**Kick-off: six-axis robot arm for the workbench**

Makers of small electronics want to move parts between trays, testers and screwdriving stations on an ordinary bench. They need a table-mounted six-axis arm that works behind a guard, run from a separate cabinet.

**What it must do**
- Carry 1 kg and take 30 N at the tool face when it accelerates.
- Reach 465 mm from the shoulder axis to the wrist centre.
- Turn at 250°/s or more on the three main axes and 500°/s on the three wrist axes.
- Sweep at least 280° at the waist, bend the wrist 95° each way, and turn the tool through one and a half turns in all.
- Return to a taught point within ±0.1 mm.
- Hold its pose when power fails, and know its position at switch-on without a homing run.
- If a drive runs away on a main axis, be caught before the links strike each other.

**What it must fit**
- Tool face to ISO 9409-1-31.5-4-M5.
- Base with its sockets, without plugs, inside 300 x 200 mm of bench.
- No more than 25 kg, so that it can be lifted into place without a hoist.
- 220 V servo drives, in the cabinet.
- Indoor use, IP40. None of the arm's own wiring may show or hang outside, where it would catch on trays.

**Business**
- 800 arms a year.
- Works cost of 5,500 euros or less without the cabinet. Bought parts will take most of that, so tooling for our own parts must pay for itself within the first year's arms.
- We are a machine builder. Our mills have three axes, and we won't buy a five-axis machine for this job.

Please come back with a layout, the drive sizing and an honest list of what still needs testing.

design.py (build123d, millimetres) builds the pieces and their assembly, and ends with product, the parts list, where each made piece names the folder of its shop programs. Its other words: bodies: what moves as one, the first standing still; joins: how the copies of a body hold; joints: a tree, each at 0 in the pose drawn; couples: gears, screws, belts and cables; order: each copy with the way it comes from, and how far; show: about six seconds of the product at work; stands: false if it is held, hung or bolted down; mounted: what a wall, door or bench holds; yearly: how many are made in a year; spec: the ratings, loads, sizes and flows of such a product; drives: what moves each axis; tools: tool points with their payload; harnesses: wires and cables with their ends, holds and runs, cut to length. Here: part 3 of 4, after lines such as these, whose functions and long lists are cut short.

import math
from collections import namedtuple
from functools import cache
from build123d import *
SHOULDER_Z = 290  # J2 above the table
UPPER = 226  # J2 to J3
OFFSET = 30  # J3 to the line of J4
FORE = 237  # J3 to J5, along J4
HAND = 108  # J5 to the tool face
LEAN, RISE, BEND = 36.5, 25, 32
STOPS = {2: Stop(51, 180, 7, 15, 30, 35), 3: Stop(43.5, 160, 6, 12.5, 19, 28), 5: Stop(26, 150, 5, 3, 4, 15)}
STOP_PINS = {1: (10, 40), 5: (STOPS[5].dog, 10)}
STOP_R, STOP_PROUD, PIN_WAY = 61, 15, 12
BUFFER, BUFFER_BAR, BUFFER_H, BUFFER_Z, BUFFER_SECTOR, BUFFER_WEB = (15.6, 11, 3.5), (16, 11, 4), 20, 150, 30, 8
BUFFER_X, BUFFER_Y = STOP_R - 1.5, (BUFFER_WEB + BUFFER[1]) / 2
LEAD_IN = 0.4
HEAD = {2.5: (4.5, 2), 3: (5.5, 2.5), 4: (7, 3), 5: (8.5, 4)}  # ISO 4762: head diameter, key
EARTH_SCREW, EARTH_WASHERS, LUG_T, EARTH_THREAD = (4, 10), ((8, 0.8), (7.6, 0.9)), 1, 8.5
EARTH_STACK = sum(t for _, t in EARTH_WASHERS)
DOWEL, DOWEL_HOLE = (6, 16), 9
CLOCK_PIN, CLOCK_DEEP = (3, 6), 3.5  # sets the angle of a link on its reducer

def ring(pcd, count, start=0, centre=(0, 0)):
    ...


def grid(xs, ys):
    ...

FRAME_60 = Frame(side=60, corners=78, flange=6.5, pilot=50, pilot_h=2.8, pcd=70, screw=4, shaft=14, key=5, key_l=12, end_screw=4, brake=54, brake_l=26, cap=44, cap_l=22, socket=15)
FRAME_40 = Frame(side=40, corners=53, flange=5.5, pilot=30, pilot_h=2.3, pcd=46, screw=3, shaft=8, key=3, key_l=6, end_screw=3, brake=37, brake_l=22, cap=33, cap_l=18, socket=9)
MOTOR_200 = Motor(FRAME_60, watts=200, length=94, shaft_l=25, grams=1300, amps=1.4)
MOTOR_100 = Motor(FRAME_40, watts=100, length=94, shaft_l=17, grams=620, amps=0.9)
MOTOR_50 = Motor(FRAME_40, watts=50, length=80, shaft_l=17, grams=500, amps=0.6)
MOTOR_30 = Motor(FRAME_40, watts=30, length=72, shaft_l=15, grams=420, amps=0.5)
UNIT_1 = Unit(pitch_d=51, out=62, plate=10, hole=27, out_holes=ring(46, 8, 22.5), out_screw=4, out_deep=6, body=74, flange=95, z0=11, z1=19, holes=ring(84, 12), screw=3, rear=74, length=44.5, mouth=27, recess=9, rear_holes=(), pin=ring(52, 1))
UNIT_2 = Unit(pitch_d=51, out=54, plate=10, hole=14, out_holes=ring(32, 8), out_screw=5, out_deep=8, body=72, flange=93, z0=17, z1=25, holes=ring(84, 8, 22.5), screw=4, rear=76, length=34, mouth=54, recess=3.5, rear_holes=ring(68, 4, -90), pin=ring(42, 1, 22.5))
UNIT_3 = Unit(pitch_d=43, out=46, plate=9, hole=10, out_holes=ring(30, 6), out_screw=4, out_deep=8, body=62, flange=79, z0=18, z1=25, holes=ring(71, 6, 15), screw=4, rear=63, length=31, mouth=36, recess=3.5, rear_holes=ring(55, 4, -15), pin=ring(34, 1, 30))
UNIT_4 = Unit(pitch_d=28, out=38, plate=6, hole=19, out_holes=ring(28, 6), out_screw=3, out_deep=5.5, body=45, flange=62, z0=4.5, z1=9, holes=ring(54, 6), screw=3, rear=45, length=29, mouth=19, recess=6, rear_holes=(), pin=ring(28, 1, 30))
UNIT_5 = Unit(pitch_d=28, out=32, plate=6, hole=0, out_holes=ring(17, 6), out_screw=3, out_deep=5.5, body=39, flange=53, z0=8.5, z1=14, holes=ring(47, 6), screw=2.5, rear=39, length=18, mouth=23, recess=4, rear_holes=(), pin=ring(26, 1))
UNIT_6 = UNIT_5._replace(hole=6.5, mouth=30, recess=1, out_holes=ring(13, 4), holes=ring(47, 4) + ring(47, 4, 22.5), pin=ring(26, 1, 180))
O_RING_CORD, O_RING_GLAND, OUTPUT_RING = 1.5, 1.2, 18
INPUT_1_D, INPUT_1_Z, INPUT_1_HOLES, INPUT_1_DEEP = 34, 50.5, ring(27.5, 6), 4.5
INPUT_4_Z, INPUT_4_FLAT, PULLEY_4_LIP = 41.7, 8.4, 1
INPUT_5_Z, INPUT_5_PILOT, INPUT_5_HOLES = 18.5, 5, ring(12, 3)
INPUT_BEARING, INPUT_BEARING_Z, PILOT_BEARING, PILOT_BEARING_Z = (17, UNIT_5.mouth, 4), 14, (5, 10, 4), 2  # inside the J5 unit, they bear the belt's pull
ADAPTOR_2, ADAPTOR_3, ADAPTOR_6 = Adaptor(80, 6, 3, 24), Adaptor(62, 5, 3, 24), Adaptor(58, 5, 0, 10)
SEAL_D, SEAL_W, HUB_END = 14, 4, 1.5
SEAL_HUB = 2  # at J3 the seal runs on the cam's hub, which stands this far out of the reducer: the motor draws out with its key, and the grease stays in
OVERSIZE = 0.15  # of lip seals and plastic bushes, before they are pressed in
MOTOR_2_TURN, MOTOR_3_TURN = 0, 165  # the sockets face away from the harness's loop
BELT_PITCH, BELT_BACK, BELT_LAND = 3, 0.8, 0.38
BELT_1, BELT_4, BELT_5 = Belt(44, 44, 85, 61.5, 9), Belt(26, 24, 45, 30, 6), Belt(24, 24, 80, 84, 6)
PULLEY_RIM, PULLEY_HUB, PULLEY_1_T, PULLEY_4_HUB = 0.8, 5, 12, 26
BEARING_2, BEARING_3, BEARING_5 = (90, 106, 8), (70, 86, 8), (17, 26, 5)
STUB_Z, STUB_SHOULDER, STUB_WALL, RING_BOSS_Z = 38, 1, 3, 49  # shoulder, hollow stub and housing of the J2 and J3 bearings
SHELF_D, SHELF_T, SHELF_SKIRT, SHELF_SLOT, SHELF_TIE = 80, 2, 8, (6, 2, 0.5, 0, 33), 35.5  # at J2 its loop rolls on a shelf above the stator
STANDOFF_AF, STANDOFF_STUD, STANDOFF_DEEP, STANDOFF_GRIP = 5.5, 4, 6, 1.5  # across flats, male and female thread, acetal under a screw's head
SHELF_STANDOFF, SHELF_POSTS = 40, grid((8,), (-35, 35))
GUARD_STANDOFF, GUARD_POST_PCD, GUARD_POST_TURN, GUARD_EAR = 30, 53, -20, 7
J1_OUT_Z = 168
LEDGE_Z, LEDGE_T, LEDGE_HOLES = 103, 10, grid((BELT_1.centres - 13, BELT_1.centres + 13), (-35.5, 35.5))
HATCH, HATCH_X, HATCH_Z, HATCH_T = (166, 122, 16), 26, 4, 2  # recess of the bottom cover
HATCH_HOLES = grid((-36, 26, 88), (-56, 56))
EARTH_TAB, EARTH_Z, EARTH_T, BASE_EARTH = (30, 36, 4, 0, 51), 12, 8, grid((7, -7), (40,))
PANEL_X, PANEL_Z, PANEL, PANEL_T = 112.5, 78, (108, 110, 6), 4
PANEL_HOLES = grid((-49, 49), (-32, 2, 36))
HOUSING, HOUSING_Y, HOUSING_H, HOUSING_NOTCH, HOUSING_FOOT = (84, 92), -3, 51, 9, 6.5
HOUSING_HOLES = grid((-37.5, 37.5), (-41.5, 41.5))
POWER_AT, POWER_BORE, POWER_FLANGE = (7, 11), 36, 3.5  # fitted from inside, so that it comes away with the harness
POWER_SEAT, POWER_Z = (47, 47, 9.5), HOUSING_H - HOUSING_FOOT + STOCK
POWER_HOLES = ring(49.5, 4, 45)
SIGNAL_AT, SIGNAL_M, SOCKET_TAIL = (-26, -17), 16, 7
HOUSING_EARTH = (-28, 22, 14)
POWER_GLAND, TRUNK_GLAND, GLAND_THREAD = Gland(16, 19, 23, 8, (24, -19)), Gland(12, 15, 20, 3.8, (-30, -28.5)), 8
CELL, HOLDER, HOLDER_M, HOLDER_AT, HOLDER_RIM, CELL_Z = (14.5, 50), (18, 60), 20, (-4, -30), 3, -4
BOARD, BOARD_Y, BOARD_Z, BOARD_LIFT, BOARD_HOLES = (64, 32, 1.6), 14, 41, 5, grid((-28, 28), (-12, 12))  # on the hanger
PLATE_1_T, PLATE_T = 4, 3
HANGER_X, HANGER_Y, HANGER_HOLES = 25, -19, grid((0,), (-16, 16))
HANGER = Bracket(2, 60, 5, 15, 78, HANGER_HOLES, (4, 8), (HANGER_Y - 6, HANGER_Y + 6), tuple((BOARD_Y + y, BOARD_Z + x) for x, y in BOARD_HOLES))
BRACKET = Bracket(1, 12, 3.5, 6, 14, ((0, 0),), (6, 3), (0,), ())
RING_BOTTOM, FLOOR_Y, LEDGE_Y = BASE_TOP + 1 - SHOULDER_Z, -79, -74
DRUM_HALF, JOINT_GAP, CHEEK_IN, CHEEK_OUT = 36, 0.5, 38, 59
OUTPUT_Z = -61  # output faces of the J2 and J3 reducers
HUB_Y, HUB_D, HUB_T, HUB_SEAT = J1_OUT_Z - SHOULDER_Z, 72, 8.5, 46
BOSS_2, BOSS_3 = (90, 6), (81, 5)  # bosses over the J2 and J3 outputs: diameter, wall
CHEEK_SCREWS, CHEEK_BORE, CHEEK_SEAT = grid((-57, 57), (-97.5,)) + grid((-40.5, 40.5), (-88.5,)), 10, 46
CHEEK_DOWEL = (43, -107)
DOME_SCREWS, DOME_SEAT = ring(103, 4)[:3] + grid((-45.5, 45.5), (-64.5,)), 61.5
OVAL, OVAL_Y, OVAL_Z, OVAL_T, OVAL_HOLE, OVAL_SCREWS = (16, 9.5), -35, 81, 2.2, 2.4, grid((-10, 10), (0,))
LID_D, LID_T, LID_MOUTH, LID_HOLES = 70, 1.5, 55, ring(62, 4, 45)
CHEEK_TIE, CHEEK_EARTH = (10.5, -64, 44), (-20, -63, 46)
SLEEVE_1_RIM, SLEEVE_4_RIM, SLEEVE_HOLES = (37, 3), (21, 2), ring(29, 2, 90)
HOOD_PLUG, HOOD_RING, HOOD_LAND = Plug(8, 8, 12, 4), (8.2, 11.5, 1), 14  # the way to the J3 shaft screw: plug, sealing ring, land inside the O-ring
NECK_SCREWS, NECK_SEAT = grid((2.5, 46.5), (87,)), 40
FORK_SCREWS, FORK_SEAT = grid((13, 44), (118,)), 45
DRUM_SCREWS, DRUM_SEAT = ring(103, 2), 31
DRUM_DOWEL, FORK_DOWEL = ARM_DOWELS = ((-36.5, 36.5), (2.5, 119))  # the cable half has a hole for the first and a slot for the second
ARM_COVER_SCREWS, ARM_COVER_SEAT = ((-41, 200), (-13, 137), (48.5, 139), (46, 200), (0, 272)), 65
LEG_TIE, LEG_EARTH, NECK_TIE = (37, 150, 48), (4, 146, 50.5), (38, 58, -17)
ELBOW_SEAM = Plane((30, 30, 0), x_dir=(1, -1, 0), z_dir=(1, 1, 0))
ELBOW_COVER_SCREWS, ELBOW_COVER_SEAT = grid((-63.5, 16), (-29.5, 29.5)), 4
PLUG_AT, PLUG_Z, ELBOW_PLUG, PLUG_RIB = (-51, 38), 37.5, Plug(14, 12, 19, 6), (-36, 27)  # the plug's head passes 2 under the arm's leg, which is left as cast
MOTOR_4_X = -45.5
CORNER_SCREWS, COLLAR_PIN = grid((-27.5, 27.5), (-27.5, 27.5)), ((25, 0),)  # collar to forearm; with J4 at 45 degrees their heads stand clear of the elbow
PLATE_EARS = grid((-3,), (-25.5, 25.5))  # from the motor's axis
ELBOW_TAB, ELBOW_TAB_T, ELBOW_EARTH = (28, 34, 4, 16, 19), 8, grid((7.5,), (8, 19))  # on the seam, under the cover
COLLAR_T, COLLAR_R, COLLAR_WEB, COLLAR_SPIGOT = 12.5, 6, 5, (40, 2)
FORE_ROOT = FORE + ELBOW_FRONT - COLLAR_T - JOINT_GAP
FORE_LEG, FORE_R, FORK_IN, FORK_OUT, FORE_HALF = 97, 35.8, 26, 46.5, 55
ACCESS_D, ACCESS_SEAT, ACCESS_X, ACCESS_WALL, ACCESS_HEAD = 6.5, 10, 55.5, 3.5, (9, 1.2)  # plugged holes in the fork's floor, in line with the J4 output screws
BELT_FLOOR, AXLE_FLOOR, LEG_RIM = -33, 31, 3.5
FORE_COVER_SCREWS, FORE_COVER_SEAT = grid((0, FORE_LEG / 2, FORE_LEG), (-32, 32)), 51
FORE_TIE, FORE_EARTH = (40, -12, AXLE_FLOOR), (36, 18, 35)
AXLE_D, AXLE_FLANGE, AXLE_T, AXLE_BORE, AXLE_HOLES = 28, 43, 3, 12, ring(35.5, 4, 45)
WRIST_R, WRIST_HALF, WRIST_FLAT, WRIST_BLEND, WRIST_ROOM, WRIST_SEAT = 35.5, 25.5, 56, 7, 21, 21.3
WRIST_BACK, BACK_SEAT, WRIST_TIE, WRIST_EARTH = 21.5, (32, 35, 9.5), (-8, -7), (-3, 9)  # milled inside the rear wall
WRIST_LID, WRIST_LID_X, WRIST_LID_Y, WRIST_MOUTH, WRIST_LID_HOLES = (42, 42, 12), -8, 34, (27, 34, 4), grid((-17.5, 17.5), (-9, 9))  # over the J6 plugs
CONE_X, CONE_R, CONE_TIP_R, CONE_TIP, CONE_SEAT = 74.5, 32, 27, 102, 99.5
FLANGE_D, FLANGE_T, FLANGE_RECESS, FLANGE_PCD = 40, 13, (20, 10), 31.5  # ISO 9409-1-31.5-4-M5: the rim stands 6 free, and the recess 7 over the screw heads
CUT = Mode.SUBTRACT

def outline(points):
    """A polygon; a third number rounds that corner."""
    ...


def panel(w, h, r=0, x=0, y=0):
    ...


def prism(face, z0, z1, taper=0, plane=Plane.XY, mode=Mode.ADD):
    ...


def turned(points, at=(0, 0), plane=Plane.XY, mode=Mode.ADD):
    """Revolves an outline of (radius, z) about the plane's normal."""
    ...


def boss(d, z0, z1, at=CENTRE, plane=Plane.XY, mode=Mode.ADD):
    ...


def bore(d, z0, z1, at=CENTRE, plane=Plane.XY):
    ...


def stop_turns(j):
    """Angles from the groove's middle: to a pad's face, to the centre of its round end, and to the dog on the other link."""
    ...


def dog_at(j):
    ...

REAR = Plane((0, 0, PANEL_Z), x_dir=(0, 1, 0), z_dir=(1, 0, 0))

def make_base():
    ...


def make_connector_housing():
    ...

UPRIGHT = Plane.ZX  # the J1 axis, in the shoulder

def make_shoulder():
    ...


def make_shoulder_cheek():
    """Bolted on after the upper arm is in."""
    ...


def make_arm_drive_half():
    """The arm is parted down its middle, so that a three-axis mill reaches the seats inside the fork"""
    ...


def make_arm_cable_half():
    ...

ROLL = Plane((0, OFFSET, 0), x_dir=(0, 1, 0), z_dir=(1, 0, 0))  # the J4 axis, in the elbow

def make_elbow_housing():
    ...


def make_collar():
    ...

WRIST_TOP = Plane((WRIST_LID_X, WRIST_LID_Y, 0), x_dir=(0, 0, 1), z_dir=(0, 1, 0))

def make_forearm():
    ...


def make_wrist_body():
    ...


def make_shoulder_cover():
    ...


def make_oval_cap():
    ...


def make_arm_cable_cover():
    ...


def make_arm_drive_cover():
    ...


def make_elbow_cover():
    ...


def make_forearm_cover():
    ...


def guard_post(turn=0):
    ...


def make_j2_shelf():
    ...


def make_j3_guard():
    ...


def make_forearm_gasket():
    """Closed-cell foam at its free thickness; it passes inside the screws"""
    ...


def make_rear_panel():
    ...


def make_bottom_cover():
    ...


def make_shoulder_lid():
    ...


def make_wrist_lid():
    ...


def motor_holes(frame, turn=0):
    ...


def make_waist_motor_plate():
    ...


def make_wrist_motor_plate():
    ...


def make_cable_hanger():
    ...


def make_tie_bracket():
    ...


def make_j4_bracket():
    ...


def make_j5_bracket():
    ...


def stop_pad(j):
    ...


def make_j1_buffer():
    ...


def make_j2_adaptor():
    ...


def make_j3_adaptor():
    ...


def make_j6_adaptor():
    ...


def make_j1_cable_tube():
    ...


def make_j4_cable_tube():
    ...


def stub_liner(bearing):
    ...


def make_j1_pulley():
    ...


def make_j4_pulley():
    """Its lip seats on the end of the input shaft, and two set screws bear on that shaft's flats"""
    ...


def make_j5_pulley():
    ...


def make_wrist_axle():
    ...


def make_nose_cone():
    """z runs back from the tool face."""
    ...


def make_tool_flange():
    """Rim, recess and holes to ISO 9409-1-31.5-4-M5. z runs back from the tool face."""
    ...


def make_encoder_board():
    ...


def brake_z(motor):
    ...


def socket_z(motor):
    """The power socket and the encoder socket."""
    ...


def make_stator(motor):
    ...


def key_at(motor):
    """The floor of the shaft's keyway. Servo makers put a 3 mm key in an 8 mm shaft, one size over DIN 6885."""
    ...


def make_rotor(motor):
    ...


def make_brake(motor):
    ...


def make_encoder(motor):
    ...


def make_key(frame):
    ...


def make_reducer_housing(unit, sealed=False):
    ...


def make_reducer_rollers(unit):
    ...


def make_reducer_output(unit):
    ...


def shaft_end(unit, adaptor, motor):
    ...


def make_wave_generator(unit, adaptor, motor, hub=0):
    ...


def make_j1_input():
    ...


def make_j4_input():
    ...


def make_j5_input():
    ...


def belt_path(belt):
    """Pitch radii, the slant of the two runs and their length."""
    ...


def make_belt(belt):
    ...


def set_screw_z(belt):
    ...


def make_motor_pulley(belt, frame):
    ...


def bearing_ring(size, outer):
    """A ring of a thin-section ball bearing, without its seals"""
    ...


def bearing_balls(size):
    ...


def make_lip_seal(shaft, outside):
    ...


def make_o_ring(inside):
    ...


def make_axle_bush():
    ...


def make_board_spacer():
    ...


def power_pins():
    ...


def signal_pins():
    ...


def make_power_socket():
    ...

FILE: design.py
def make_signal_socket():
    with BuildPart() as socket:
        turned([(0, -SOCKET_TAIL), (SIGNAL_M / 2, -SOCKET_TAIL), (SIGNAL_M / 2, 0), (7.5, 0), (7.5, 13, 1), (5.5, 13), (5.5, 4), (4.5, 4), (4.5, 12), (0, 12)])
        prism(outline(ring(22, 6, 30)), 0, 3)
        bore(0.8, 7, 12, signal_pins())
    return socket.part


def make_gland(gland):  # body, seal and dome nut are drawn as one, tightened on the cable
    r, corners = gland.across / 2 - 0.4, outline(ring(gland.across / math.cos(math.pi / 6), 6))
    with BuildPart() as fitting:
        turned([(0, -GLAND_THREAD), (gland.m / 2, -GLAND_THREAD), (gland.m / 2, 0), (r, 0), (r, gland.high, 3.5), (0, gland.high)])
        prism(corners, 0, 5)
        prism(corners, 6.5, gland.high - 8)
        bore(gland.cable, 0, gland.high)
        bore(gland.m - 5, -GLAND_THREAD, gland.high - 10)
    return fitting.part


def make_cell():
    with BuildPart() as cell:
        boss(CELL[0], CELL_Z - CELL[1], CELL_Z)
        fillet(cell.edges().filter_by(GeomType.CIRCLE), 1)
    return cell.part


def make_cell_holder():  # its contact spring and return strip are left out
    with BuildPart() as holder:
        boss(HOLDER[0], -HOLDER[1], 0)
        boss(HOLDER_M, -SOCKET_TAIL, 0)
        prism(outline(ring(HOLDER_M + 5, 6)), 0, HOLDER_RIM)
        bore(CELL[0] + 0.3, CELL_Z - CELL[1], CELL_Z)
        bore(16, CELL_Z, HOLDER_RIM)
    return holder.part


def make_cell_cap():
    with BuildPart() as knob:
        turned([(0, CELL_Z), (8, CELL_Z), (8, HOLDER_RIM), (10, HOLDER_RIM), (10, HOLDER_RIM + 5, 1), (0, HOLDER_RIM + 5)])
        prism(panel(HOLDER_M + 1, 2), HOLDER_RIM + 3, HOLDER_RIM + 5, mode=CUT)
    return knob.part


def hex_socket(key, z0, z1):
    prism(outline(ring(key / math.cos(math.pi / 6), 6)), z0, z1, mode=CUT)


def shank(m, length):
    return [(0, -length), (0.38 * m, -length), (m / 2, 0.12 * m - length), (m / 2, 0)]


@cache
def make_cap_screw(m, length):
    d, key = HEAD[m]
    with BuildPart() as screw:
        turned(shank(m, length) + [(d / 2, 0), (d / 2, 0.9 * m), (0.45 * d, m), (0, m)])
        hex_socket(key, 0.45 * m, m)
    return screw.part

@cache
def make_earth_screw():
    """Its washers are drawn pressed flat, and as one with it"""
    (plain, plain_t), (spring, _) = EARTH_WASHERS
    with BuildPart() as screw:
        add(Pos(0, 0, EARTH_STACK) * make_cap_screw(*EARTH_SCREW))
        boss(plain, 0, plain_t)
        boss(spring, plain_t, EARTH_STACK)
    return screw.part


@cache
def make_button_screw(length):
    with BuildPart() as screw:
        turned(shank(3, length) + [(2.85, 0), (2.85, 0.4), (1.9, 1.65, 1.5), (0, 1.65)])
        hex_socket(2, 0.5, 1.65)
    return screw.part


@cache
def make_set_screw():
    with BuildPart() as screw:
        turned(shank(3, 4) + [(0, 0)])
        hex_socket(1.5, -1.5, 0)
    return screw.part


@cache
def make_tapping_screw():
    with BuildPart() as screw:
        turned([(0, -9.5), (0.2, -9.5), (1.1, -7.7), (1.1, 0), (2.1, 0), (2.1, 1.8, 1), (0, 1.8)])
        for w, h in ((2.2, 0.5), (0.5, 2.2)):
            prism(panel(w, h), 0.8, 1.8, mode=CUT)
    return screw.part


def make_screw_plug(size):
    with BuildPart() as plug:
        turned(shank(size.m, size.length) + [(size.collar / 2, 0), (size.collar / 2, 3, 0.8), (0, 3)])
        hex_socket(size.key, 3 - size.m / 2, 3)
    return plug.part


def make_hood_plug_ring():
    with BuildPart() as washer:
        boss(HOOD_RING[1], 0, HOOD_RING[2])
        bore(HOOD_RING[0], 0, HOOD_RING[2])
    return washer.part


def make_standoff(length):
    with BuildPart() as standoff:
        with BuildSketch():
            RegularPolygon(STANDOFF_AF / 2, 6, major_radius=False)
        extrude(amount=length)
        turned(shank(3, STANDOFF_STUD) + [(0, 0)])
        bore(3, length - STANDOFF_DEEP, length)
    return standoff.part


def make_access_plug():  # its ribs are left out
    r, (head, high) = (ACCESS_D + OVERSIZE) / 2, ACCESS_HEAD
    with BuildPart() as plug:
        turned([(0, 0), (r - 1, 0), (r - 1, -ACCESS_WALL), (r - LEAD_IN, -ACCESS_WALL), (r, 1 - ACCESS_WALL), (r, 0), (head / 2, 0), (head / 2, high, 0.8), (0, high)])
    return plug.part


@cache
def make_dowel(d, length):
    with BuildPart() as dowel:
        boss(d, 0, length)
        chamfer(dowel.edges().filter_by(GeomType.CIRCLE), LEAD_IN)
    return dowel.part


# Where the links and the drives stand

FLIP = Rot(180, 0, 0)
SHOULDER = Pos(0, 0, SHOULDER_Z) * Rot(90, 0, 0)
UPPER_ARM = SHOULDER * Rot(0, 0, -LEAN)
ELBOW = UPPER_ARM * Pos(0, UPPER) * Rot(0, 0, LEAN - RISE)
FOREARM = ELBOW * Pos(-FORE, OFFSET)
WRIST = FOREARM * Rot(0, 0, -BEND)
TOOL = WRIST * Plane.YZ.offset(-HAND).location
WAIST = SHOULDER * UPRIGHT.location
COLLAR = FOREARM * Plane.YZ.offset(FORE_ROOT).location
HOOD = ELBOW * ELBOW_SEAM.location
BACK = REAR.offset(PANEL_X).location
BOX = BACK * Pos(0, HOUSING_Y, PANEL_T)
DOMES = (SHOULDER, SHOULDER * Rot(0, 180, 0))
HOLDER_PLACE = BOX * Pos(*HOLDER_AT, HOUSING_H)
GLANDS = {POWER_GLAND: BACK * Pos(*POWER_GLAND.at, PANEL_T), TRUNK_GLAND: BACK * Pos(*TRUNK_GLAND.at) * FLIP}
WRIST_HATCH, WRIST_WALL = WRIST * WRIST_TOP.location, WRIST * Plane.YZ.offset(WRIST_BACK).location
SIDES = (FOREARM, FOREARM * FLIP)
HOOD_PORT = UPPER_ARM * Pos(0, UPPER, OUTPUT_Z - BOSS_3[1]) * FLIP

UNITS = dict(zip(range(1, 7), (UNIT_1, UNIT_2, UNIT_3, UNIT_4, UNIT_5, UNIT_6)))
MOTORS = dict(zip(range(1, 7), (MOTOR_200, MOTOR_200, MOTOR_100, MOTOR_50, MOTOR_50, MOTOR_30)))
BELTS = {1: BELT_1, 4: BELT_4, 5: BELT_5}
ADAPTORS = {2: ADAPTOR_2, 3: ADAPTOR_3, 6: ADAPTOR_6}

REDUCER = {1: Pos(0, 0, J1_OUT_Z) * FLIP, 2: UPPER_ARM * Pos(0, 0, OUTPUT_Z), 3: ELBOW * Pos(0, 0, OUTPUT_Z),
           4: COLLAR * Pos(0, 0, COLLAR_WEB - 1), 5: FOREARM * Pos(0, 0, 1 - WRIST_HALF) * FLIP, 6: TOOL * Pos(0, 0, FLANGE_T)}
OUTPUT = REDUCER | {2: SHOULDER * Pos(0, 0, OUTPUT_Z), 3: UPPER_ARM * Pos(0, UPPER, OUTPUT_Z), 5: WRIST * Pos(0, 0, 1 - WRIST_HALF) * FLIP}
ADAPTOR = {j: REDUCER[j] * Pos(0, 0, UNITS[j].length) for j in ADAPTORS}
PLATE = {1: Pos(BELT_1.centres, 0, LEDGE_Z - PLATE_1_T), 4: ELBOW * ROLL.location * Pos(BELT_4.centres, 0, MOTOR_4_X) * FLIP, 5: FOREARM * Pos(BELT_5.centres, 0, BELT_FLOOR) * FLIP}
MOTOR = {j: PLATE[j] * Rot(0, 0, turn) for j, turn in ((1, 180), (4, -90), (5, 180))}
MOTOR |= {j: ADAPTOR[j] * Pos(0, 0, ADAPTORS[j].thick) * Rot(0, 0, turn) * FLIP for j, turn in ((2, MOTOR_2_TURN), (3, MOTOR_3_TURN), (6, 0))}
SHELF, GUARD = MOTOR[2] * Pos(0, 0, brake_z(MOTORS[2]) - SHELF_T), MOTOR[3] * Pos(0, 0, -GUARD_STANDOFF) * FLIP
POST_TOPS = [ADAPTOR[2] * Pos(*at, ADAPTOR_2.thick + SHELF_STANDOFF) for at in SHELF_POSTS] + [GUARD * Pos(*at) for at in guard_post()]
BELT = {j: REDUCER[j] * Pos(0, 0, end - (BELTS[j].width + 1) / 2) for j, end in ((1, INPUT_1_Z + PULLEY_1_T), (4, INPUT_4_Z + PULLEY_4_LIP), (5, INPUT_5_Z + BELT_5.width + 1))}


def meshing(belt):
    """The turns at which the grooves of the driven pulley and the motor's take the belt's teeth."""
    r1, r2, slant, run = belt_path(belt)
    return 90 + math.degrees(BELT_PITCH / 2 / r1 - slant), 90 + math.degrees((run - BELT_PITCH / 2) % BELT_PITCH / r2 - slant)


INPUT = {j: REDUCER[j] * Rot(0, 0, meshing(belt)[0]) for j, belt in BELTS.items()}
INPUT |= {2: REDUCER[2] * Rot(0, 0, MOTOR_2_TURN), 3: REDUCER[3] * Rot(0, 0, MOTOR_3_TURN), 6: REDUCER[6]}
PULLEY = {j: BELT[j] * Pos(belt.centres, 0) * Rot(0, 0, meshing(belt)[1]) * FLIP for j, belt in BELTS.items()}
ROTOR = MOTOR | {j: Plane(MOTOR[j].position, PULLEY[j].x_axis.direction, MOTOR[j].z_axis.direction).location for j in BELTS}
SET_SCREWS = [PULLEY[j] * Pos(0, MOTORS[j].frame.shaft / 2 + 4, set_screw_z(belt)) * Rot(-90, 0, 0) for j, belt in BELTS.items()]
SET_SCREWS += [INPUT[4] * Rot(0, 0, turn) * Pos(INPUT_4_FLAT + 4, 0, INPUT_4_Z + PULLEY_4_LIP - BELT_4.width - 4) * Rot(0, 90, 0) for turn in (0, 90)]
HANGER_AT = Pos(HANGER_X, HANGER_Y, LEDGE_Z - PLATE_1_T) * FLIP
BOARD_AT = HANGER_AT * Plane((-HANGER.heel, BOARD_Y, BOARD_Z), x_dir=(0, 0, 1), z_dir=(-1, 0, 0)).location
TIES = [SHOULDER * Pos(CHEEK_TIE) * Rot(0, 0, 38),
        UPPER_ARM * Pos(LEG_TIE) * Rot(0, 0, 22),
        FOREARM * Pos(FORE_TIE) * Rot(0, 0, 90),
        UPPER_ARM * Pos(NECK_TIE),
        ADAPTOR[3] * Pos(*UNIT_3.rear_holes[0], ADAPTOR_3.thick) * Rot(0, 0, MOTOR_3_TURN - 180),
        HANGER_AT * Pos(*HANGER_HOLES[1], HANGER.t) * Rot(0, 0, -125)]
TIE_4 = ADAPTOR[3] * Pos(*UNIT_3.rear_holes[1], ADAPTOR_3.thick) * Rot(0, 0, MOTOR_3_TURN - 90)
TIE_5 = WRIST_WALL * Pos(*WRIST_TIE) * Rot(0, 0, 180) * FLIP
EARTHS = [BOX * Pos(HOUSING_EARTH) * FLIP, *[Pos(*at, EARTH_Z) * FLIP for at in BASE_EARTH], SHOULDER * Pos(CHEEK_EARTH), UPPER_ARM * Pos(LEG_EARTH),
          *[HOOD * Pos(*at) for at in ELBOW_EARTH], FOREARM * Pos(FORE_EARTH), WRIST_WALL * Pos(*WRIST_EARTH) * FLIP]
GROOVES = {j: link * Pos(0, 0, -DRUM_HALF - JOINT_GAP - STOPS[j].deep) for j, link in ((2, SHOULDER), (3, UPPER_ARM * Pos(0, UPPER)))} | {5: WRIST * Pos(0, 0, -WRIST_HALF)}


def pads(j):
    """One pad at each end of a groove, the second turned over."""
    stop, face, pad = STOPS[j], stop_turns(j)[0], stop_pad(j)
    return [GROOVES[j] * Rot(0, 0, stop.middle + face) * pad, GROOVES[j] * Rot(0, 0, stop.middle - face) * Pos(0, 0, stop.deep) * FLIP * pad]


def screws(screw, place, points, z, head=1):
    """Copies of a screw that bear on the level z of a place, with their heads on its +z or -z side."""
    return [place * Pos(x, y, z) * (Location() if head > 0 else FLIP) * screw for x, y in points]


def spot(place, *point):
    return [round(v, 3) for v in (place * Pos(*point)).position]


def way(place, *direction):
    return [round(v, 5) for v in (place * Pos(*(direction or (0, 0, 1)))).position - place.position]


if __name__ == "__main__":
    cap, button, here = make_cap_screw, make_button_screw, Location()
    shoulder_cover, oval_cap, forearm_cover, forearm_gasket = make_shoulder_cover(), make_oval_cap(), make_forearm_cover(), make_forearm_gasket()
    motor_plate, tie_bracket = make_wrist_motor_plate(), make_tie_bracket()
    assembly = Compound(children=[
        here * make_base(),  # Base-1
        Pos(HATCH_X, 0, HATCH_Z - HATCH_T) * make_bottom_cover(),  # Bottom cover-1
        *screws(button(6), here, HATCH_HOLES, HATCH_Z - HATCH_T, -1),  # Bottom cover screw
        *screws(make_j1_buffer(), here, grid((BUFFER_X,), (-BUFFER_Y, BUFFER_Y)), BUFFER_Z),  # J1 buffer
        BACK * make_rear_panel(),  # Rear panel-1
        *screws(cap(4, 10), BACK, PANEL_HOLES, PANEL_T),  # Panel screw
        GLANDS[POWER_GLAND] * make_gland(POWER_GLAND),  # Power gland-1
        GLANDS[TRUNK_GLAND] * make_gland(TRUNK_GLAND),  # Trunk gland-1
        HOLDER_PLACE * make_cell_holder(),  # Cell holder-1
        HOLDER_PLACE * make_cell(),  # Backup cell-1
        HOLDER_PLACE * make_cell_cap(),  # Cell cap-1
        *[at * Pos(0, 0, LUG_T) * make_earth_screw() for at in EARTHS],  # Earth screw
        *screws(make_board_spacer(), BOARD_AT, BOARD_HOLES, 0),  # Board spacer
        BOARD_AT * Pos(0, 0, BOARD_LIFT) * make_encoder_board(),  # Encoder board-1
        *screws(cap(3, 10), BOARD_AT, BOARD_HOLES, BOARD_LIFT + BOARD[2]),  # Board screw
        BOX * make_connector_housing(),  # Connector housing-1
        *screws(cap(3, 10), BOX, HOUSING_HOLES, HOUSING_FOOT),  # Housing screw
        BOX * Pos(*POWER_AT, POWER_Z) * make_power_socket(),  # Power socket-1
        *screws(cap(3, 8), BOX * Pos(*POWER_AT), POWER_HOLES, HOUSING_H),  # Socket screw
        BOX * Pos(*SIGNAL_AT, HOUSING_H) * make_signal_socket(),  # Encoder socket-1
        PLATE[1] * make_waist_motor_plate(),  # Waist motor plate-1
        *screws(cap(5, 12), here, LEDGE_HOLES, LEDGE_Z - PLATE_1_T, -1),  # Waist plate screw
        HANGER_AT * make_cable_hanger(),  # Cable hanger-1
        *[HANGER_AT * Pos(*at, HANGER.t + k * BRACKET.t) * cap(3, 8) for k, at in enumerate(HANGER_HOLES)],  # Hanger screw

        SHOULDER * make_shoulder(),  # Shoulder-1
        WAIST * Pos(0, -STOP_R, RING_BOTTOM - STOP_PROUD) * make_dowel(*STOP_PINS[1]),  # J1 stop pin-1
        WAIST * Pos(0, 0, HUB_Y + HUB_T) * FLIP * make_j1_cable_tube(),  # J1 cable tube-1
        *screws(cap(3, 8), WAIST, SLEEVE_HOLES, HUB_Y + HUB_T + SLEEVE_1_RIM[1]),  # Tube screw
        WAIST * Pos(0, 0, FLOOR_Y) * make_shoulder_lid(),  # Shoulder lid-1
        *screws(cap(3, 6), WAIST, LID_HOLES, FLOOR_Y + LID_T),  # Lid screw
        SHOULDER * make_shoulder_cheek(),  # Shoulder cheek-1
        *screws(make_dowel(*DOWEL), SHOULDER, [CHEEK_DOWEL], CHEEK_IN - DOWEL[1] / 2),  # Dowel
        *screws(cap(5, 20), SHOULDER, CHEEK_SCREWS, CHEEK_SEAT),  # Cheek screw
        *[side * shoulder_cover for side in DOMES],  # Shoulder cover
        *[s for side in DOMES for s in screws(cap(3, 8), side, DOME_SCREWS, DOME_SEAT)],  # Shoulder cover screw
        *[side * Pos(0, OVAL_Y, OVAL_Z) * oval_cap for side in DOMES],  # Oval cap
        *[s for side in DOMES for s in screws(make_tapping_screw(), side * Pos(0, OVAL_Y), OVAL_SCREWS, OVAL_Z + OVAL_T)],  # Oval cap screw

        UPPER_ARM * make_arm_drive_half(),  # Arm drive half-1
        UPPER_ARM * make_arm_cable_half(),  # Arm cable half-1
        *screws(make_dowel(*DOWEL), UPPER_ARM, ARM_DOWELS, -DOWEL[1] / 2),  # Dowel
        *screws(cap(5, 50), UPPER_ARM, NECK_SCREWS, NECK_SEAT),  # Neck screw
        *screws(cap(5, 55), UPPER_ARM, FORK_SCREWS, FORK_SEAT),  # Fork screw
        *screws(cap(4, 40), UPPER_ARM, DRUM_SCREWS, DRUM_SEAT),  # Drum screw
        HOOD_PORT * make_hood_plug_ring(),  # Hood plug ring-1
        HOOD_PORT * Pos(0, 0, HOOD_RING[2]) * make_screw_plug(HOOD_PLUG),  # Hood plug-1
        UPPER_ARM * make_arm_cable_cover(),  # Arm cable cover-1
        UPPER_ARM * make_arm_drive_cover(),  # Arm drive cover-1
        *[s for side in (1, -1) for s in screws(cap(3, 12), UPPER_ARM, ARM_COVER_SCREWS, side * ARM_COVER_SEAT, side)],  # Arm cover screw

        ELBOW * make_elbow_housing(),  # Elbow housing-1
        ELBOW * Pos(*PLUG_AT, PLUG_Z) * make_screw_plug(ELBOW_PLUG),  # Elbow plug-1
        HOOD * make_elbow_cover(),  # Elbow cover-1
        *screws(cap(3, 8), HOOD, ELBOW_COVER_SCREWS, ELBOW_COVER_SEAT),  # Elbow cover screw
        *[PLATE[j] * motor_plate for j in (4, 5)],  # Wrist motor plate
        *screws(cap(4, 8), PLATE[4], PLATE_EARS, 0, -1),  # Wrist plate screw
        *screws(cap(4, 8), PLATE[5], PLATE_EARS, PLATE_T),  # Wrist plate screw

        COLLAR * make_collar(),  # Collar-1
        COLLAR * Pos(0, 0, -COLLAR_SPIGOT[1]) * make_j4_cable_tube(),  # J4 cable tube-1
        FOREARM * make_forearm(),  # Forearm-1
        *screws(cap(4, 14), COLLAR, CORNER_SCREWS, COLLAR_WEB),  # Collar screw
        *screws(make_access_plug(), FOREARM * Plane.YZ.location, UNIT_4.out_holes, ACCESS_X, -1),  # Access plug
        *[side * Pos(0, 0, FORK_OUT) * forearm_gasket for side in SIDES],  # Forearm gasket
        *[side * forearm_cover for side in SIDES],  # Forearm cover
        *[s for side in SIDES for s in screws(button(10), side, FORE_COVER_SCREWS, FORE_COVER_SEAT)],  # Forearm cover screw
        FOREARM * make_wrist_axle(),  # Wrist axle-1
        *screws(cap(3, 8), FOREARM, AXLE_HOLES, AXLE_FLOOR + AXLE_T),  # Axle screw
        FOREARM * Pos(0, 0, AXLE_FLOOR + AXLE_T) * make_axle_bush(),  # Axle bush-1

        WRIST * make_wrist_body(),  # Wrist body-1
        WRIST_HATCH * make_wrist_lid(),  # Wrist lid-1
        *screws(cap(3, 6), WRIST_HATCH, WRIST_LID_HOLES, LID_T),  # Lid screw
        TOOL * make_nose_cone(),  # Nose cone-1
        *screws(cap(2.5, 35), TOOL, UNIT_6.holes[:4], HAND - CONE_SEAT, -1),  # Cone screw
        TOOL * make_tool_flange(),  # Tool flange-1

        *pads(2),  # J2 stop pad
        *pads(3),  # J3 stop pad
        *pads(5),  # J5 stop pad
        FOREARM * Pos(*dog_at(5)[0], BELT_FLOOR) * make_dowel(*STOP_PINS[5]),  # J5 stop pin-1
        *[s for j, unit in UNITS.items() for s in screws(make_dowel(*CLOCK_PIN), OUTPUT[j], unit.pin, -CLOCK_PIN[1] / 2)],  # Clocking pin
        *screws(make_dowel(*CLOCK_PIN), COLLAR, COLLAR_PIN, -CLOCK_PIN[1] / 2),  # Clocking pin
        *[at * tie_bracket for at in TIES],  # Tie bracket
        TIE_4 * make_j4_bracket(),  # J4 bracket-1
        TIE_5 * make_j5_bracket(),  # J5 bracket-1
        *[at * Pos(0, 0, BRACKET.t) * cap(3, 6) for at in TIES[:4] + [TIE_5]],  # Bracket screw
        UPPER_ARM * stub_liner(BEARING_2),  # J2 liner-1
        ELBOW * stub_liner(BEARING_3),  # J3 liner-1
        SHELF * make_j2_shelf(),  # J2 shelf-1
        GUARD * make_j3_guard(),  # J3 guard-1
        *screws(make_standoff(SHELF_STANDOFF), ADAPTOR[2], SHELF_POSTS, ADAPTOR_2.thick),  # Shelf standoff
        *screws(make_standoff(GUARD_STANDOFF), ADAPTOR[3], guard_post(MOTOR_3_TURN), ADAPTOR_3.thick),  # Guard standoff
        *[at * Pos(0, 0, STANDOFF_GRIP) * cap(3, 6) for at in POST_TOPS],  # Standoff screw

        *[MOTOR[j] * make_stator(MOTOR_200) for j in (1, 2)],  # Servo 200 W stator
        *[ROTOR[j] * make_rotor(MOTOR_200) for j in (1, 2)],  # Servo 200 W rotor
        *[MOTOR[j] * make_brake(MOTOR_200) for j in (1, 2)],  # Servo 200 W brake
        *[MOTOR[j] * make_encoder(MOTOR_200) for j in (1, 2)],  # Servo 200 W encoder
        MOTOR[3] * make_stator(MOTOR_100),  # Servo 100 W stator-1
        ROTOR[3] * make_rotor(MOTOR_100),  # Servo 100 W rotor-1
        MOTOR[3] * make_brake(MOTOR_100),  # Servo 100 W brake-1
        MOTOR[3] * make_encoder(MOTOR_100),  # Servo 100 W encoder-1
        *[MOTOR[j] * make_stator(MOTOR_50) for j in (4, 5)],  # Servo 50 W stator
        *[ROTOR[j] * make_rotor(MOTOR_50) for j in (4, 5)],  # Servo 50 W rotor
        *[MOTOR[j] * make_brake(MOTOR_50) for j in (4, 5)],  # Servo 50 W brake
        *[MOTOR[j] * make_encoder(MOTOR_50) for j in (4, 5)],  # Servo 50 W encoder
        MOTOR[6] * make_stator(MOTOR_30),  # Servo 30 W stator-1
        ROTOR[6] * make_rotor(MOTOR_30),  # Servo 30 W rotor-1
        MOTOR[6] * make_brake(MOTOR_30),  # Servo 30 W brake-1
        MOTOR[6] * make_encoder(MOTOR_30),  # Servo 30 W encoder-1
        *[s for j in (1, 2) for s in screws(cap(4, 12), MOTOR[j], motor_holes(FRAME_60), -FRAME_60.flange, -1)],  # Large motor screw
        *[s for j in (3, 4, 5, 6) for s in screws(cap(3, 10), MOTOR[j], motor_holes(FRAME_40), -FRAME_40.flange, -1)],  # Small motor screw
        *[ROTOR[j] * Pos(key_at(MOTORS[j])) * make_key(FRAME_60) for j in (1, 2)],  # Large key
        *[ROTOR[j] * Pos(key_at(MOTORS[j])) * make_key(FRAME_40) for j in (3, 4, 5, 6)],  # Small key

        REDUCER[1] * make_reducer_housing(UNIT_1),  # J1 reducer housing-1
        REDUCER[1] * make_reducer_rollers(UNIT_1),  # J1 crossed rollers-1
        OUTPUT[1] * make_reducer_output(UNIT_1),  # J1 flexspline-1
        INPUT[1] * make_j1_input(),  # J1 wave generator-1
        *screws(cap(3, 16), REDUCER[1], UNIT_1.holes, UNIT_1.z0, -1),  # J1 reducer screw
        *screws(cap(4, 14), OUTPUT[1], UNIT_1.out_holes, -HUB_T, -1),  # J1 output screw
        REDUCER[2] * make_reducer_housing(UNIT_2, sealed=True),  # J2 reducer housing-1
        REDUCER[2] * make_reducer_rollers(UNIT_2),  # J2 crossed rollers-1
        OUTPUT[2] * make_reducer_output(UNIT_2),  # J2 flexspline-1
        INPUT[2] * make_wave_generator(UNIT_2, ADAPTOR_2, MOTORS[2]),  # J2 wave generator-1
        *screws(cap(4, 16), REDUCER[2], UNIT_2.holes, UNIT_2.z0, -1),  # J2 reducer screw
        *screws(cap(5, 12), OUTPUT[2], UNIT_2.out_holes, -BOSS_2[1], -1),  # J2 output screw
        REDUCER[3] * make_reducer_housing(UNIT_3, sealed=True),  # J3 reducer housing-1
        REDUCER[3] * make_reducer_rollers(UNIT_3),  # J3 crossed rollers-1
        OUTPUT[3] * make_reducer_output(UNIT_3),  # J3 flexspline-1
        INPUT[3] * make_wave_generator(UNIT_3, ADAPTOR_3, MOTORS[3], SEAL_HUB),  # J3 wave generator-1
        *screws(cap(4, 16), REDUCER[3], UNIT_3.holes, UNIT_3.z0, -1),  # J3 reducer screw
        *screws(cap(4, 12), OUTPUT[3], UNIT_3.out_holes, -BOSS_3[1], -1),  # J3 output screw
        REDUCER[4] * make_reducer_housing(UNIT_4),  # J4 reducer housing-1
        REDUCER[4] * make_reducer_rollers(UNIT_4),  # J4 crossed rollers-1
        OUTPUT[4] * make_reducer_output(UNIT_4),  # J4 flexspline-1
        INPUT[4] * make_j4_input(),  # J4 wave generator-1
        *screws(cap(3, 12), REDUCER[4], UNIT_4.holes, UNIT_4.z0, -1),  # J4 reducer screw
        *screws(cap(3, 10), OUTPUT[4], UNIT_4.out_holes, 1 - COLLAR_WEB - COLLAR_SPIGOT[1], -1),  # J4 output screw
        REDUCER[5] * make_reducer_housing(UNIT_5),  # J5 reducer housing-1
        REDUCER[5] * make_reducer_rollers(UNIT_5),  # J5 crossed rollers-1
        OUTPUT[5] * make_reducer_output(UNIT_5),  # J5 flexspline-1
        INPUT[5] * make_j5_input(),  # J5 wave generator-1
        INPUT[5] * Pos(0, 0, INPUT_BEARING_Z) * bearing_ring(INPUT_BEARING, outer=False),  # J5 input bearing inner ring-1
        INPUT[5] * Pos(0, 0, INPUT_BEARING_Z) * bearing_ring(INPUT_BEARING, outer=True),  # J5 input bearing outer ring-1
        INPUT[5] * Pos(0, 0, INPUT_BEARING_Z) * bearing_balls(INPUT_BEARING),  # J5 input bearing balls-1
        INPUT[5] * Pos(0, 0, PILOT_BEARING_Z) * bearing_ring(PILOT_BEARING, outer=False),  # J5 pilot bearing inner ring-1
        INPUT[5] * Pos(0, 0, PILOT_BEARING_Z) * bearing_ring(PILOT_BEARING, outer=True),  # J5 pilot bearing outer ring-1
        INPUT[5] * Pos(0, 0, PILOT_BEARING_Z) * bearing_balls(PILOT_BEARING),  # J5 pilot bearing balls-1
        *screws(cap(2.5, 12), REDUCER[5], UNIT_5.holes, UNIT_5.z1),  # J5 reducer screw
        *screws(cap(3, 8), OUTPUT[5], UNIT_5.out_holes, WRIST_SEAT + 1 - WRIST_HALF, -1),  # J5 output screw
        REDUCER[6] * make_reducer_housing(UNIT_6, sealed=True),  # J6 reducer housing-1
        REDUCER[6] * make_reducer_rollers(UNIT_6),  # J6 crossed rollers-1
        OUTPUT[6] * make_reducer_output(UNIT_6),  # J6 flexspline-1
        INPUT[6] * make_wave_generator(UNIT_6, ADAPTOR_6, MOTORS[6]),  # J6 wave generator-1
        *screws(cap(2.5, 12), REDUCER[6], UNIT_6.holes[4:], UNIT_6.z0, -1),  # J6 reducer screw
        *screws(cap(3, 8), OUTPUT[6], UNIT_6.out_holes, FLANGE_RECESS[1] - FLANGE_T, -1),  # J6 output screw

        ADAPTOR[2] * make_j2_adaptor(),  # J2 adaptor-1
        ADAPTOR[3] * make_j3_adaptor(),  # J3 adaptor-1
        ADAPTOR[6] * make_j6_adaptor(),  # J6 adaptor-1
        *[ADAPTOR[j] * Pos(*at, ADAPTORS[j].thick + BRACKET.t * (j == 3 and k < 2)) * cap(3, 10) for j in (2, 3) for k, at in enumerate(UNITS[j].rear_holes)],  # Adaptor screw
        ADAPTOR[2] * Pos(0, 0, -ADAPTOR_2.spigot) * make_lip_seal(SEAL_D, ADAPTOR_2.seal),  # J2 lip seal-1
        ADAPTOR[3] * Pos(0, 0, -ADAPTOR_3.spigot) * make_lip_seal(SEAL_D, ADAPTOR_3.seal),  # J3 lip seal-1
        ADAPTOR[2] * Pos(0, 0, -O_RING_GLAND / 2) * make_o_ring(UNIT_2.mouth + 2),  # J2 O-ring-1
        ADAPTOR[3] * Pos(0, 0, -O_RING_GLAND / 2) * make_o_ring(UNIT_3.mouth + 2),  # J3 O-ring-1

        ADAPTOR[6] * Pos(0, 0, -O_RING_GLAND / 2) * make_o_ring(UNIT_6.mouth + 2),  # J6 O-ring-1
        *[OUTPUT[j] * Pos(0, 0, -O_RING_GLAND / 2) * make_o_ring(OUTPUT_RING) for j in (2, 3)],  # Output O-ring
        REDUCER[2] * Pos(0, 0, shaft_end(UNIT_2, ADAPTOR_2, MOTORS[2]) - HUB_END) * FLIP * cap(4, 10),  # J2 shaft screw-1
        REDUCER[3] * Pos(0, 0, shaft_end(UNIT_3, ADAPTOR_3, MOTORS[3]) - HUB_END) * FLIP * cap(3, 8),  # J3 shaft screw-1
        REDUCER[6] * Pos(0, 0, shaft_end(UNIT_6, ADAPTOR_6, MOTORS[6]) - HUB_END) * FLIP * cap(3, 8),  # J6 shaft screw-1

        INPUT[1] * Pos(0, 0, INPUT_1_Z) * make_j1_pulley(),  # J1 pulley-1
        BELT[1] * make_belt(BELT_1),  # J1 belt-1
        INPUT[4] * Pos(0, 0, INPUT_4_Z + PULLEY_4_LIP) * make_j4_pulley(),  # J4 pulley-1
        BELT[4] * make_belt(BELT_4),  # J4 belt-1
        INPUT[5] * Pos(0, 0, INPUT_5_Z) * make_j5_pulley(),  # J5 pulley-1
        BELT[5] * make_belt(BELT_5),  # J5 belt-1
        *screws(cap(3, 16), INPUT[1], INPUT_1_HOLES, INPUT_1_Z + PULLEY_1_T),  # J1 pulley screw
        *screws(cap(2.5, 8), INPUT[5], INPUT_5_HOLES, INPUT_5_Z + BELT_5.width - 2),  # J5 pulley screw
        PULLEY[1] * make_motor_pulley(BELT_1, FRAME_60),  # Large motor pulley-1
        *[PULLEY[j] * make_motor_pulley(BELT_5, FRAME_40) for j in (4, 5)],  # Small motor pulley
        *[at * make_set_screw() for at in SET_SCREWS],  # Set screw

        UPPER_ARM * Pos(0, 0, STUB_Z) * bearing_ring(BEARING_2, outer=False),  # J2 bearing inner ring-1
        UPPER_ARM * Pos(0, 0, STUB_Z) * bearing_ring(BEARING_2, outer=True),  # J2 bearing outer ring-1
        UPPER_ARM * Pos(0, 0, STUB_Z) * bearing_balls(BEARING_2),  # J2 bearing balls-1
        ELBOW * Pos(0, 0, STUB_Z) * bearing_ring(BEARING_3, outer=False),  # J3 bearing inner ring-1
        ELBOW * Pos(0, 0, STUB_Z) * bearing_ring(BEARING_3, outer=True),  # J3 bearing outer ring-1
        ELBOW * Pos(0, 0, STUB_Z) * bearing_balls(BEARING_3),  # J3 bearing balls-1
        FOREARM * Pos(0, 0, WRIST_HALF - BEARING_5[2]) * bearing_ring(BEARING_5, outer=False),  # J5 bearing inner ring-1
        FOREARM * Pos(0, 0, WRIST_HALF - BEARING_5[2]) * bearing_ring(BEARING_5, outer=True),  # J5 bearing outer ring-1
        FOREARM * Pos(0, 0, WRIST_HALF - BEARING_5[2]) * bearing_balls(BEARING_5),  # J5 bearing balls-1
    ])


# Wiring. The cabinet holds the drives, the 24 V supply and the stop circuit, which cuts the drives and drops the brakes.
#   220 V three-phase, 0.5 to 1.4 A (three times that at peak): one drive channel a motor -> power socket -> U, V, W and PE
#   24 V, 0.3 A a brake: one brake output a motor -> power socket -> the same motor plug
#   24 V, 0.12 A: cabinet -> encoder socket -> fuse and step-down converter on the board
#   5.1 V, 0.5 A: converter, which limits it to what the cores bear -> six encoders; their RS-485 pairs go back through board and socket
#   3.6 V, 0.1 mA: backup cell -> fuse, resistor and diode on the board -> the encoders' turn counters
#   Earth: power socket -> connector housing -> base; from there a bond wire with a lug on every link. A lug on two wires has the barrel for their sum.
#          Every motor has its own PE core too, and the screens are earthed at the board's screws.
# The mains fuse and each channel's current limit are in the cabinet. Every wire and jacket is rated 600 V.
# Across the joints the wires lie loose and greased, so that each bends and turns by itself; at J4 and J5 they lie in a wide, open braid.
# Those two twist them most: there an encoder's supply goes in single wires, and only its data pair has a jacket, which ends before J5.

ENCODER_AMPS, TRUNK_AMPS, BRAKE_AMPS = 0.08, 0.12, 0.3
ENCODER_CABLE = {"kind": "5x0.05 screened FEP robot cable for torsion, data pair twisted, 600 V jacket", "d": 1.6}
DATA_CABLE = {"kind": "2x0.05 screened twisted pair FEP robot cable for torsion, 600 V jacket", "d": 1.2}
TRUNK_CABLE = {"kind": "7x2x0.05 screened twisted pair FEP cable, 600 V jacket", "d": TRUNK_GLAND.cable}


def encoder_nets(j):
    return ["+5V", "GND", "VBAT", f"D{j}+", f"D{j}-", "SCREEN"]


def flex(gauge, colour):
    return f"AWG{gauge} PTFE flex 600 V {colour}"


def motor_wires(j, first, second, skip=(0, 0)):
    """Three phases, earth and the brake's pair, on six pins after those skipped at each end."""
    cores = [(f"{phase}{j}", 24, colour, MOTORS[j].amps) for phase, colour in zip("UVW", ("red", "white", "black"))]
    cores += [("PE", 24, "green-yellow", 0), (f"BRAKE{j}+", 26, "brown", BRAKE_AMPS), (f"BRAKE{j}-", 26, "blue", BRAKE_AMPS)]
    return [[net, f"{first}.{skip[0] + pin}", f"{second}.{skip[1] + pin}", flex(gauge, colour), amps] for pin, (net, gauge, colour, amps) in enumerate(cores, 1)]


def encoder_cores(j, skip=(0, 0), drain="screen"):
    """Supply, ground and battery, then the data pair and its screen."""
    cores = zip(encoder_nets(j), ("orange", "grey", "violet", "white", "blue", drain))
    return [[net, str(skip[0] + pin), str(skip[1] + pin), colour, ENCODER_AMPS if pin < 3 else 0.02] for pin, (net, colour) in enumerate(cores, 1)]


def encoder_cable(j, first, second, skip=(0, 0)):
    return ENCODER_CABLE | {"from": first, "to": second, "cores": encoder_cores(j, skip)}


def data_cable(j, first, second, skip=(0, 0)):
    return DATA_CABLE | {"from": first, "to": second, "cores": encoder_cores(j, skip)[3:]}


def single_wires(cores, first, second, gauge, lay=""):
    return [[net, f"{first}.{a}", f"{second}.{b}", flex(gauge, lay + colour), amps] for net, a, b, colour, amps in cores]


def bonds(*ends, gauge=18):
    return [["PE", f"{a}.1", f"{b}.1", flex(gauge, "green-yellow")] for a, b in zip(ends, ends[1:])]


def motor_plug(j, k, **more):
    """The power plug (0) or the encoder plug (1) of a motor."""
    motor = MOTORS[j]
    return {"on": f"Servo {motor.watts} W encoder-{2 if j in (2, 5) else 1}", "by": ("Micro-Fit 2x3", "JST GH 6")[k], "keyed": "numbered sleeves",
            "at": spot(MOTOR[j], motor.frame.socket, 0, socket_z(motor)[k]), "out": way(MOTOR[j], 1, 0, 0), "row": way(MOTOR[j], 0, 1, 0), **more}


def motor_plugs(j, **more):
    return {f"motor{j}": motor_plug(j, 0, fitted_in_place=j > 4, **more), f"encoder{j}": motor_plug(j, 1, **more)}


def board_plug(k, after):
    return {"board": "Encoder board-1", "ref": f"J{k}", "keyed": "numbered sleeves", "after": after}


def inline(plug, body, place, at, side, mates, after):
    """One half of a plug pair that lies along x."""
    return {"by": plug, "body": body, "at": spot(place, *at), "out": way(place, side, 0, 0), "row": way(place, 0, 1, 0), "mates": mates, "keyed": "numbered sleeves", "after": after}


def base_pairs(side, other, after):
    return {f"axis{j}": inline("Micro-Fit 2x3", "base", Location(), (8, 36, 6 + 12 * j), side, f"{other}.axis{j}", after) for j in range(2, 7)}


def elbow_pairs(side, other, after):
    return {name: inline(plug, "elbow", ELBOW, (6, y, -25), side, f"{other}.{name}", after) for name, plug, y in (("motors", "Micro-Fit 2x6", 51), ("encoders", "DF11 2x6", 69))}


def solder_pins(socket, at, z, pins):
    tail = BOX * Pos(*at, z - SOCKET_TAIL)
    return {"on": socket, "by": "solder", "at": spot(tail, 0, 0, 0), "out": way(tail, 0, 0, -1), "pins": {str(k): spot(tail, *pin) for k, pin in enumerate(pins, 1)}}


def earth_ring(k, turn):
    place, screw = EARTHS[k - 1], f"Earth screw-{k}"
    return {"on": screw, "by": "ring M4", "at": spot(place, 0, 0, 0), "out": way(place * Rot(0, 0, turn), 1, 0, 0), "row": way(place), "after": screw}


def breakout(place, at, along):
    return {"at": spot(place, *at), "along": way(place, *along)}


def gripped(name, gland):
    return {"by": f"{name} gland-1", **breakout(GLANDS[gland], (0, 0, gland.high - 5), (0, 0, 1)), "after": "@panel"}


def tied(copy, place, b, side, d, along):
    """A bundle of diameter d, tied to one side of a bracket's bridge."""
    return {"tie": copy, **breakout(place, (b.t / 2 - b.heel + side * (b.t + d) / 2, 0, b.high - 2.5), (0, along, 0))}


def tie(k, side, d, along, **more):
    return tied(f"Tie bracket-{k}", TIES[k - 1], BRACKET, side, d, along) | more


def led(place, *points):
    return [spot(place, *point) for point in points]


def braided(*via):
    return {"via": list(via), "cover": "braid"}


# Soldered to its socket on the bench, before the housing goes over it
power_lead = {
    "name": "Power lead", "after": "Power socket-1",
    "ends": {"socket": solder_pins("Power socket-1", POWER_AT, POWER_Z, power_pins()), "housing": earth_ring(1, 60), "base": earth_ring(2, 0),
             "motor1": motor_plug(1, 0, fitted_in_place=True, after="Panel screw-1"),
             **{name: end | {"fitted_in_place": True} for name, end in base_pairs(1, "Arm", "Earth screw-3").items()}},
    "holds": {"gland": gripped("Power", POWER_GLAND), "box": breakout(BACK, (12, -4, 33), (0.6, -0.8, 0)), "fan": breakout(Location(), (62, 39, 44), (-1, 0, 0))},
    "runs": [["socket", 20, "box", 32, "gland"], ["box", 50, "housing"], braided("gland", 80, "fan"),
             ["fan", 65, "base"], ["fan", 80, [30, 24, 26], [24, 8, 22], "motor1"], *[["fan", length, f"axis{j}"] for j, length in enumerate((55, 50, 50, 55, 65), 2)]],
    "wires": bonds("socket", "housing", "base") + [wire for j in MOTORS for wire in motor_wires(j, "socket", f"axis{j}" if j > 1 else "motor1", (6 * j - 5, 0))],
}
TRUNK_NETS = ["+24V", "GND"] + [net for j in UNITS for net in encoder_nets(j)[3:5]] + ["SCREEN"]
encoder_trunk = {
    "name": "Encoder trunk", "after": "Cell holder-1",
    "ends": {"socket": solder_pins("Encoder socket-1", SIGNAL_AT, HOUSING_H, signal_pins()), "board": board_plug(7, "Panel screw-1") | {"fitted_in_place": True},
             "cell": {"on": "Cell holder-1", "by": "lead", "at": spot(HOLDER_PLACE, 0, 0, -HOLDER[1]), "out": [-1, 0, 0]}, "backup": board_plug(8, "Panel screw-1")},
    "holds": {"gland": gripped("Trunk", TRUNK_GLAND), "hanger": tie(6, -1, 4.8, -1, after="Panel screw-1")},
    "runs": [["socket", 65, "gland", 82, [70, -36, 56], "hanger", 135, [8, -56, 84], [-30, -48, 72], [-40, -30, 63], "board"],
             ["cell", 125, [92, -20, 40], [66, -40, 48], "hanger", 110, [8, -54, 80], [-16, -46, 50], "backup"]],
    "wires": [["CELL", "cell.1", "backup.1", "AWG26 PTFE 600 V red", 0.001], ["GND", "cell.2", "backup.2", "AWG26 PTFE 600 V black", 0.001]],
    "cables": [TRUNK_CABLE | {"from": "socket", "to": "board", "cores": [[net, str(pin), str(pin), colour, TRUNK_AMPS if pin < 3 else 0.02]
                              for pin, (net, colour) in enumerate(zip(TRUNK_NETS, ["orange", "grey"] + ["white", "blue"] * 6 + ["screen"]), 1)]}],
}
waist_encoder = {
    "name": "J1 encoder", "after": "Hanger screw-1", "ends": {"board": board_plug(1, "Hanger screw-1"), "encoder": motor_plug(1, 1)},
    "runs": [["board", 150, [-24, -44, 46], [-14, -42, 14], [12, -20, 10], "encoder"]], "cables": [encoder_cable(1, "board", "encoder")],
}
# Laid and tied in the open drive half of the arm; its two tails are drawn through the cable half and the cheek as these go on
CUFF = 15  # length of the braid that keeps the wires off the bracket in the cheek
arm_harness = {
    "name": "Arm", "after": "J3 bearing inner ring-1",
    "ends": {**base_pairs(-1, "Power lead", "Earth screw-3"), **{f"board{j}": board_plug(j, "Earth screw-3") for j in range(2, 7)},
             **motor_plugs(2, after="Bracket screw-1"), **motor_plugs(3, after="Bracket screw-1"), **motor_plugs(4, after="Bracket screw-1"), **elbow_pairs(-1, "Wrist", "Earth screw-7"),
             "base": earth_ring(3, 180), "shoulder": earth_ring(4, 20), "arm": earth_ring(5, 80), "elbow": earth_ring(6, -90)},
    "holds": {
        "fan": breakout(Location(), (-38, 16, 36), (0, -0.6, -0.8)), "comb": breakout(Location(), (-30, -18, 40), (0, 0.5, -0.85)),
        "foot": breakout(Location(), (-24, 0, 13), (1, 0, -0.3)), "cuff": breakout(TIES[0], (-BRACKET.heel - 4, -CUFF, BRACKET.high - 2.5), (0, 1, 0)),
        "hanger": {"tie": "Cable hanger-1", **breakout(HANGER_AT, (-HANGER.heel - 4.5, HANGER_Y, HANGER.high - 7), (0, 0, -1)), "after": "Earth screw-3"},
        "cheek": tie(1, -1, 8.8, 1, after="Bracket screw-1"), "drum": {"tie": "J2 shelf-1", **breakout(SHELF, (0, SHELF_TIE, -4.2), (1, 0, 0))}, "neck": tie(4, -1, 8.4, 1),
        "leg": tie(2, -1, 8.4, 1, after="Bracket screw-2"), "crook": tie(5, 1, 8.4, 1, after="Bracket screw-2"),
    },
    "runs": [
        *[[f"axis{j}", length, "fan"] for j, length in enumerate((50, 50, 50, 60, 70), 2)],
        *[[f"board{j}", length, "comb"] for j, length in enumerate((52, 46, 42, 42, 33), 2)],
        ["fan", 34, "foot"], ["comb", 35, "foot"], ["base", 60, [-34, 26, 18], "foot"],
        braided("foot", 38, "hanger"), ["hanger", 222, [0, 0, 100], [0, 0, 175], [0, -28, 196], "cuff"], braided("cuff", CUFF, "cheek"),
        ["cheek", 24, *led(SHOULDER, (-2, -61, 54)), "shoulder"],
        ["cheek", 195, *led(UPPER_ARM, (7, -35, 58), (-30, -9, 65), (-33, 8, 48), (-33, -10, 32)), "drum"],
        braided("drum", 124, *led(UPPER_ARM, (27, -25, 31), (38, 0, 22), (37, 28, 3)), "neck", 123, *led(UPPER_ARM, (25, 87, 16), (30, 114, 49)), "leg"),
        ["leg", 200, *led(ELBOW, (-1, -37, 63), (-24, -15, 32), (-14, -31, -4)), "crook"],
        ["leg", 48, *led(UPPER_ARM, (16, 172, 54)), "arm"], ["crook", 48, "elbow"],
        ["drum", 76, *led(UPPER_ARM, (24, -24, 35), (34, -7, 48)), "motor2"], ["drum", 92, *led(UPPER_ARM, (25, -25, 36), (35, -8, 58)), "encoder2"],
        ["crook", 140, *led(ELBOW, (25, 20, 0), (0, 27, 16), (-24, 13, 30), (-25, 7, 48)), "motor3"],
        ["crook", 148, *led(ELBOW, (25, 21, 2), (0, 29, 18), (-26, 9, 30), (-27, 4, 52)), "encoder3"],
        ["crook", 90, *led(ELBOW, (28, 22, -4), (24, 42, 24)), "motor4"], ["crook", 95, *led(ELBOW, (30, 22, -4), (31, 40, 24)), "encoder4"],
        ["crook", 115, *led(ELBOW, (30, 24, -22), (8, 37, -26), (-18, 42, -25)), "motors"],
        ["crook", 150, *led(ELBOW, (32, 26, -24), (8, 37, -22), (-26, 46, -25), (-20, 66, -24)), "encoders"],
    ],
    "wires": bonds("base", "shoulder", "arm", "elbow") + [wire for j in (2, 3, 4) for wire in motor_wires(j, f"axis{j}", f"motor{j}")]
    + motor_wires(5, "axis5", "motors") + motor_wires(6, "axis6", "motors", (0, 6)),
    "cables": [encoder_cable(j, f"board{j}", f"encoder{j}") for j in (2, 3, 4)] + [encoder_cable(5, "board5", "encoders"), encoder_cable(6, "board6", "encoders", (0, 6))],
}
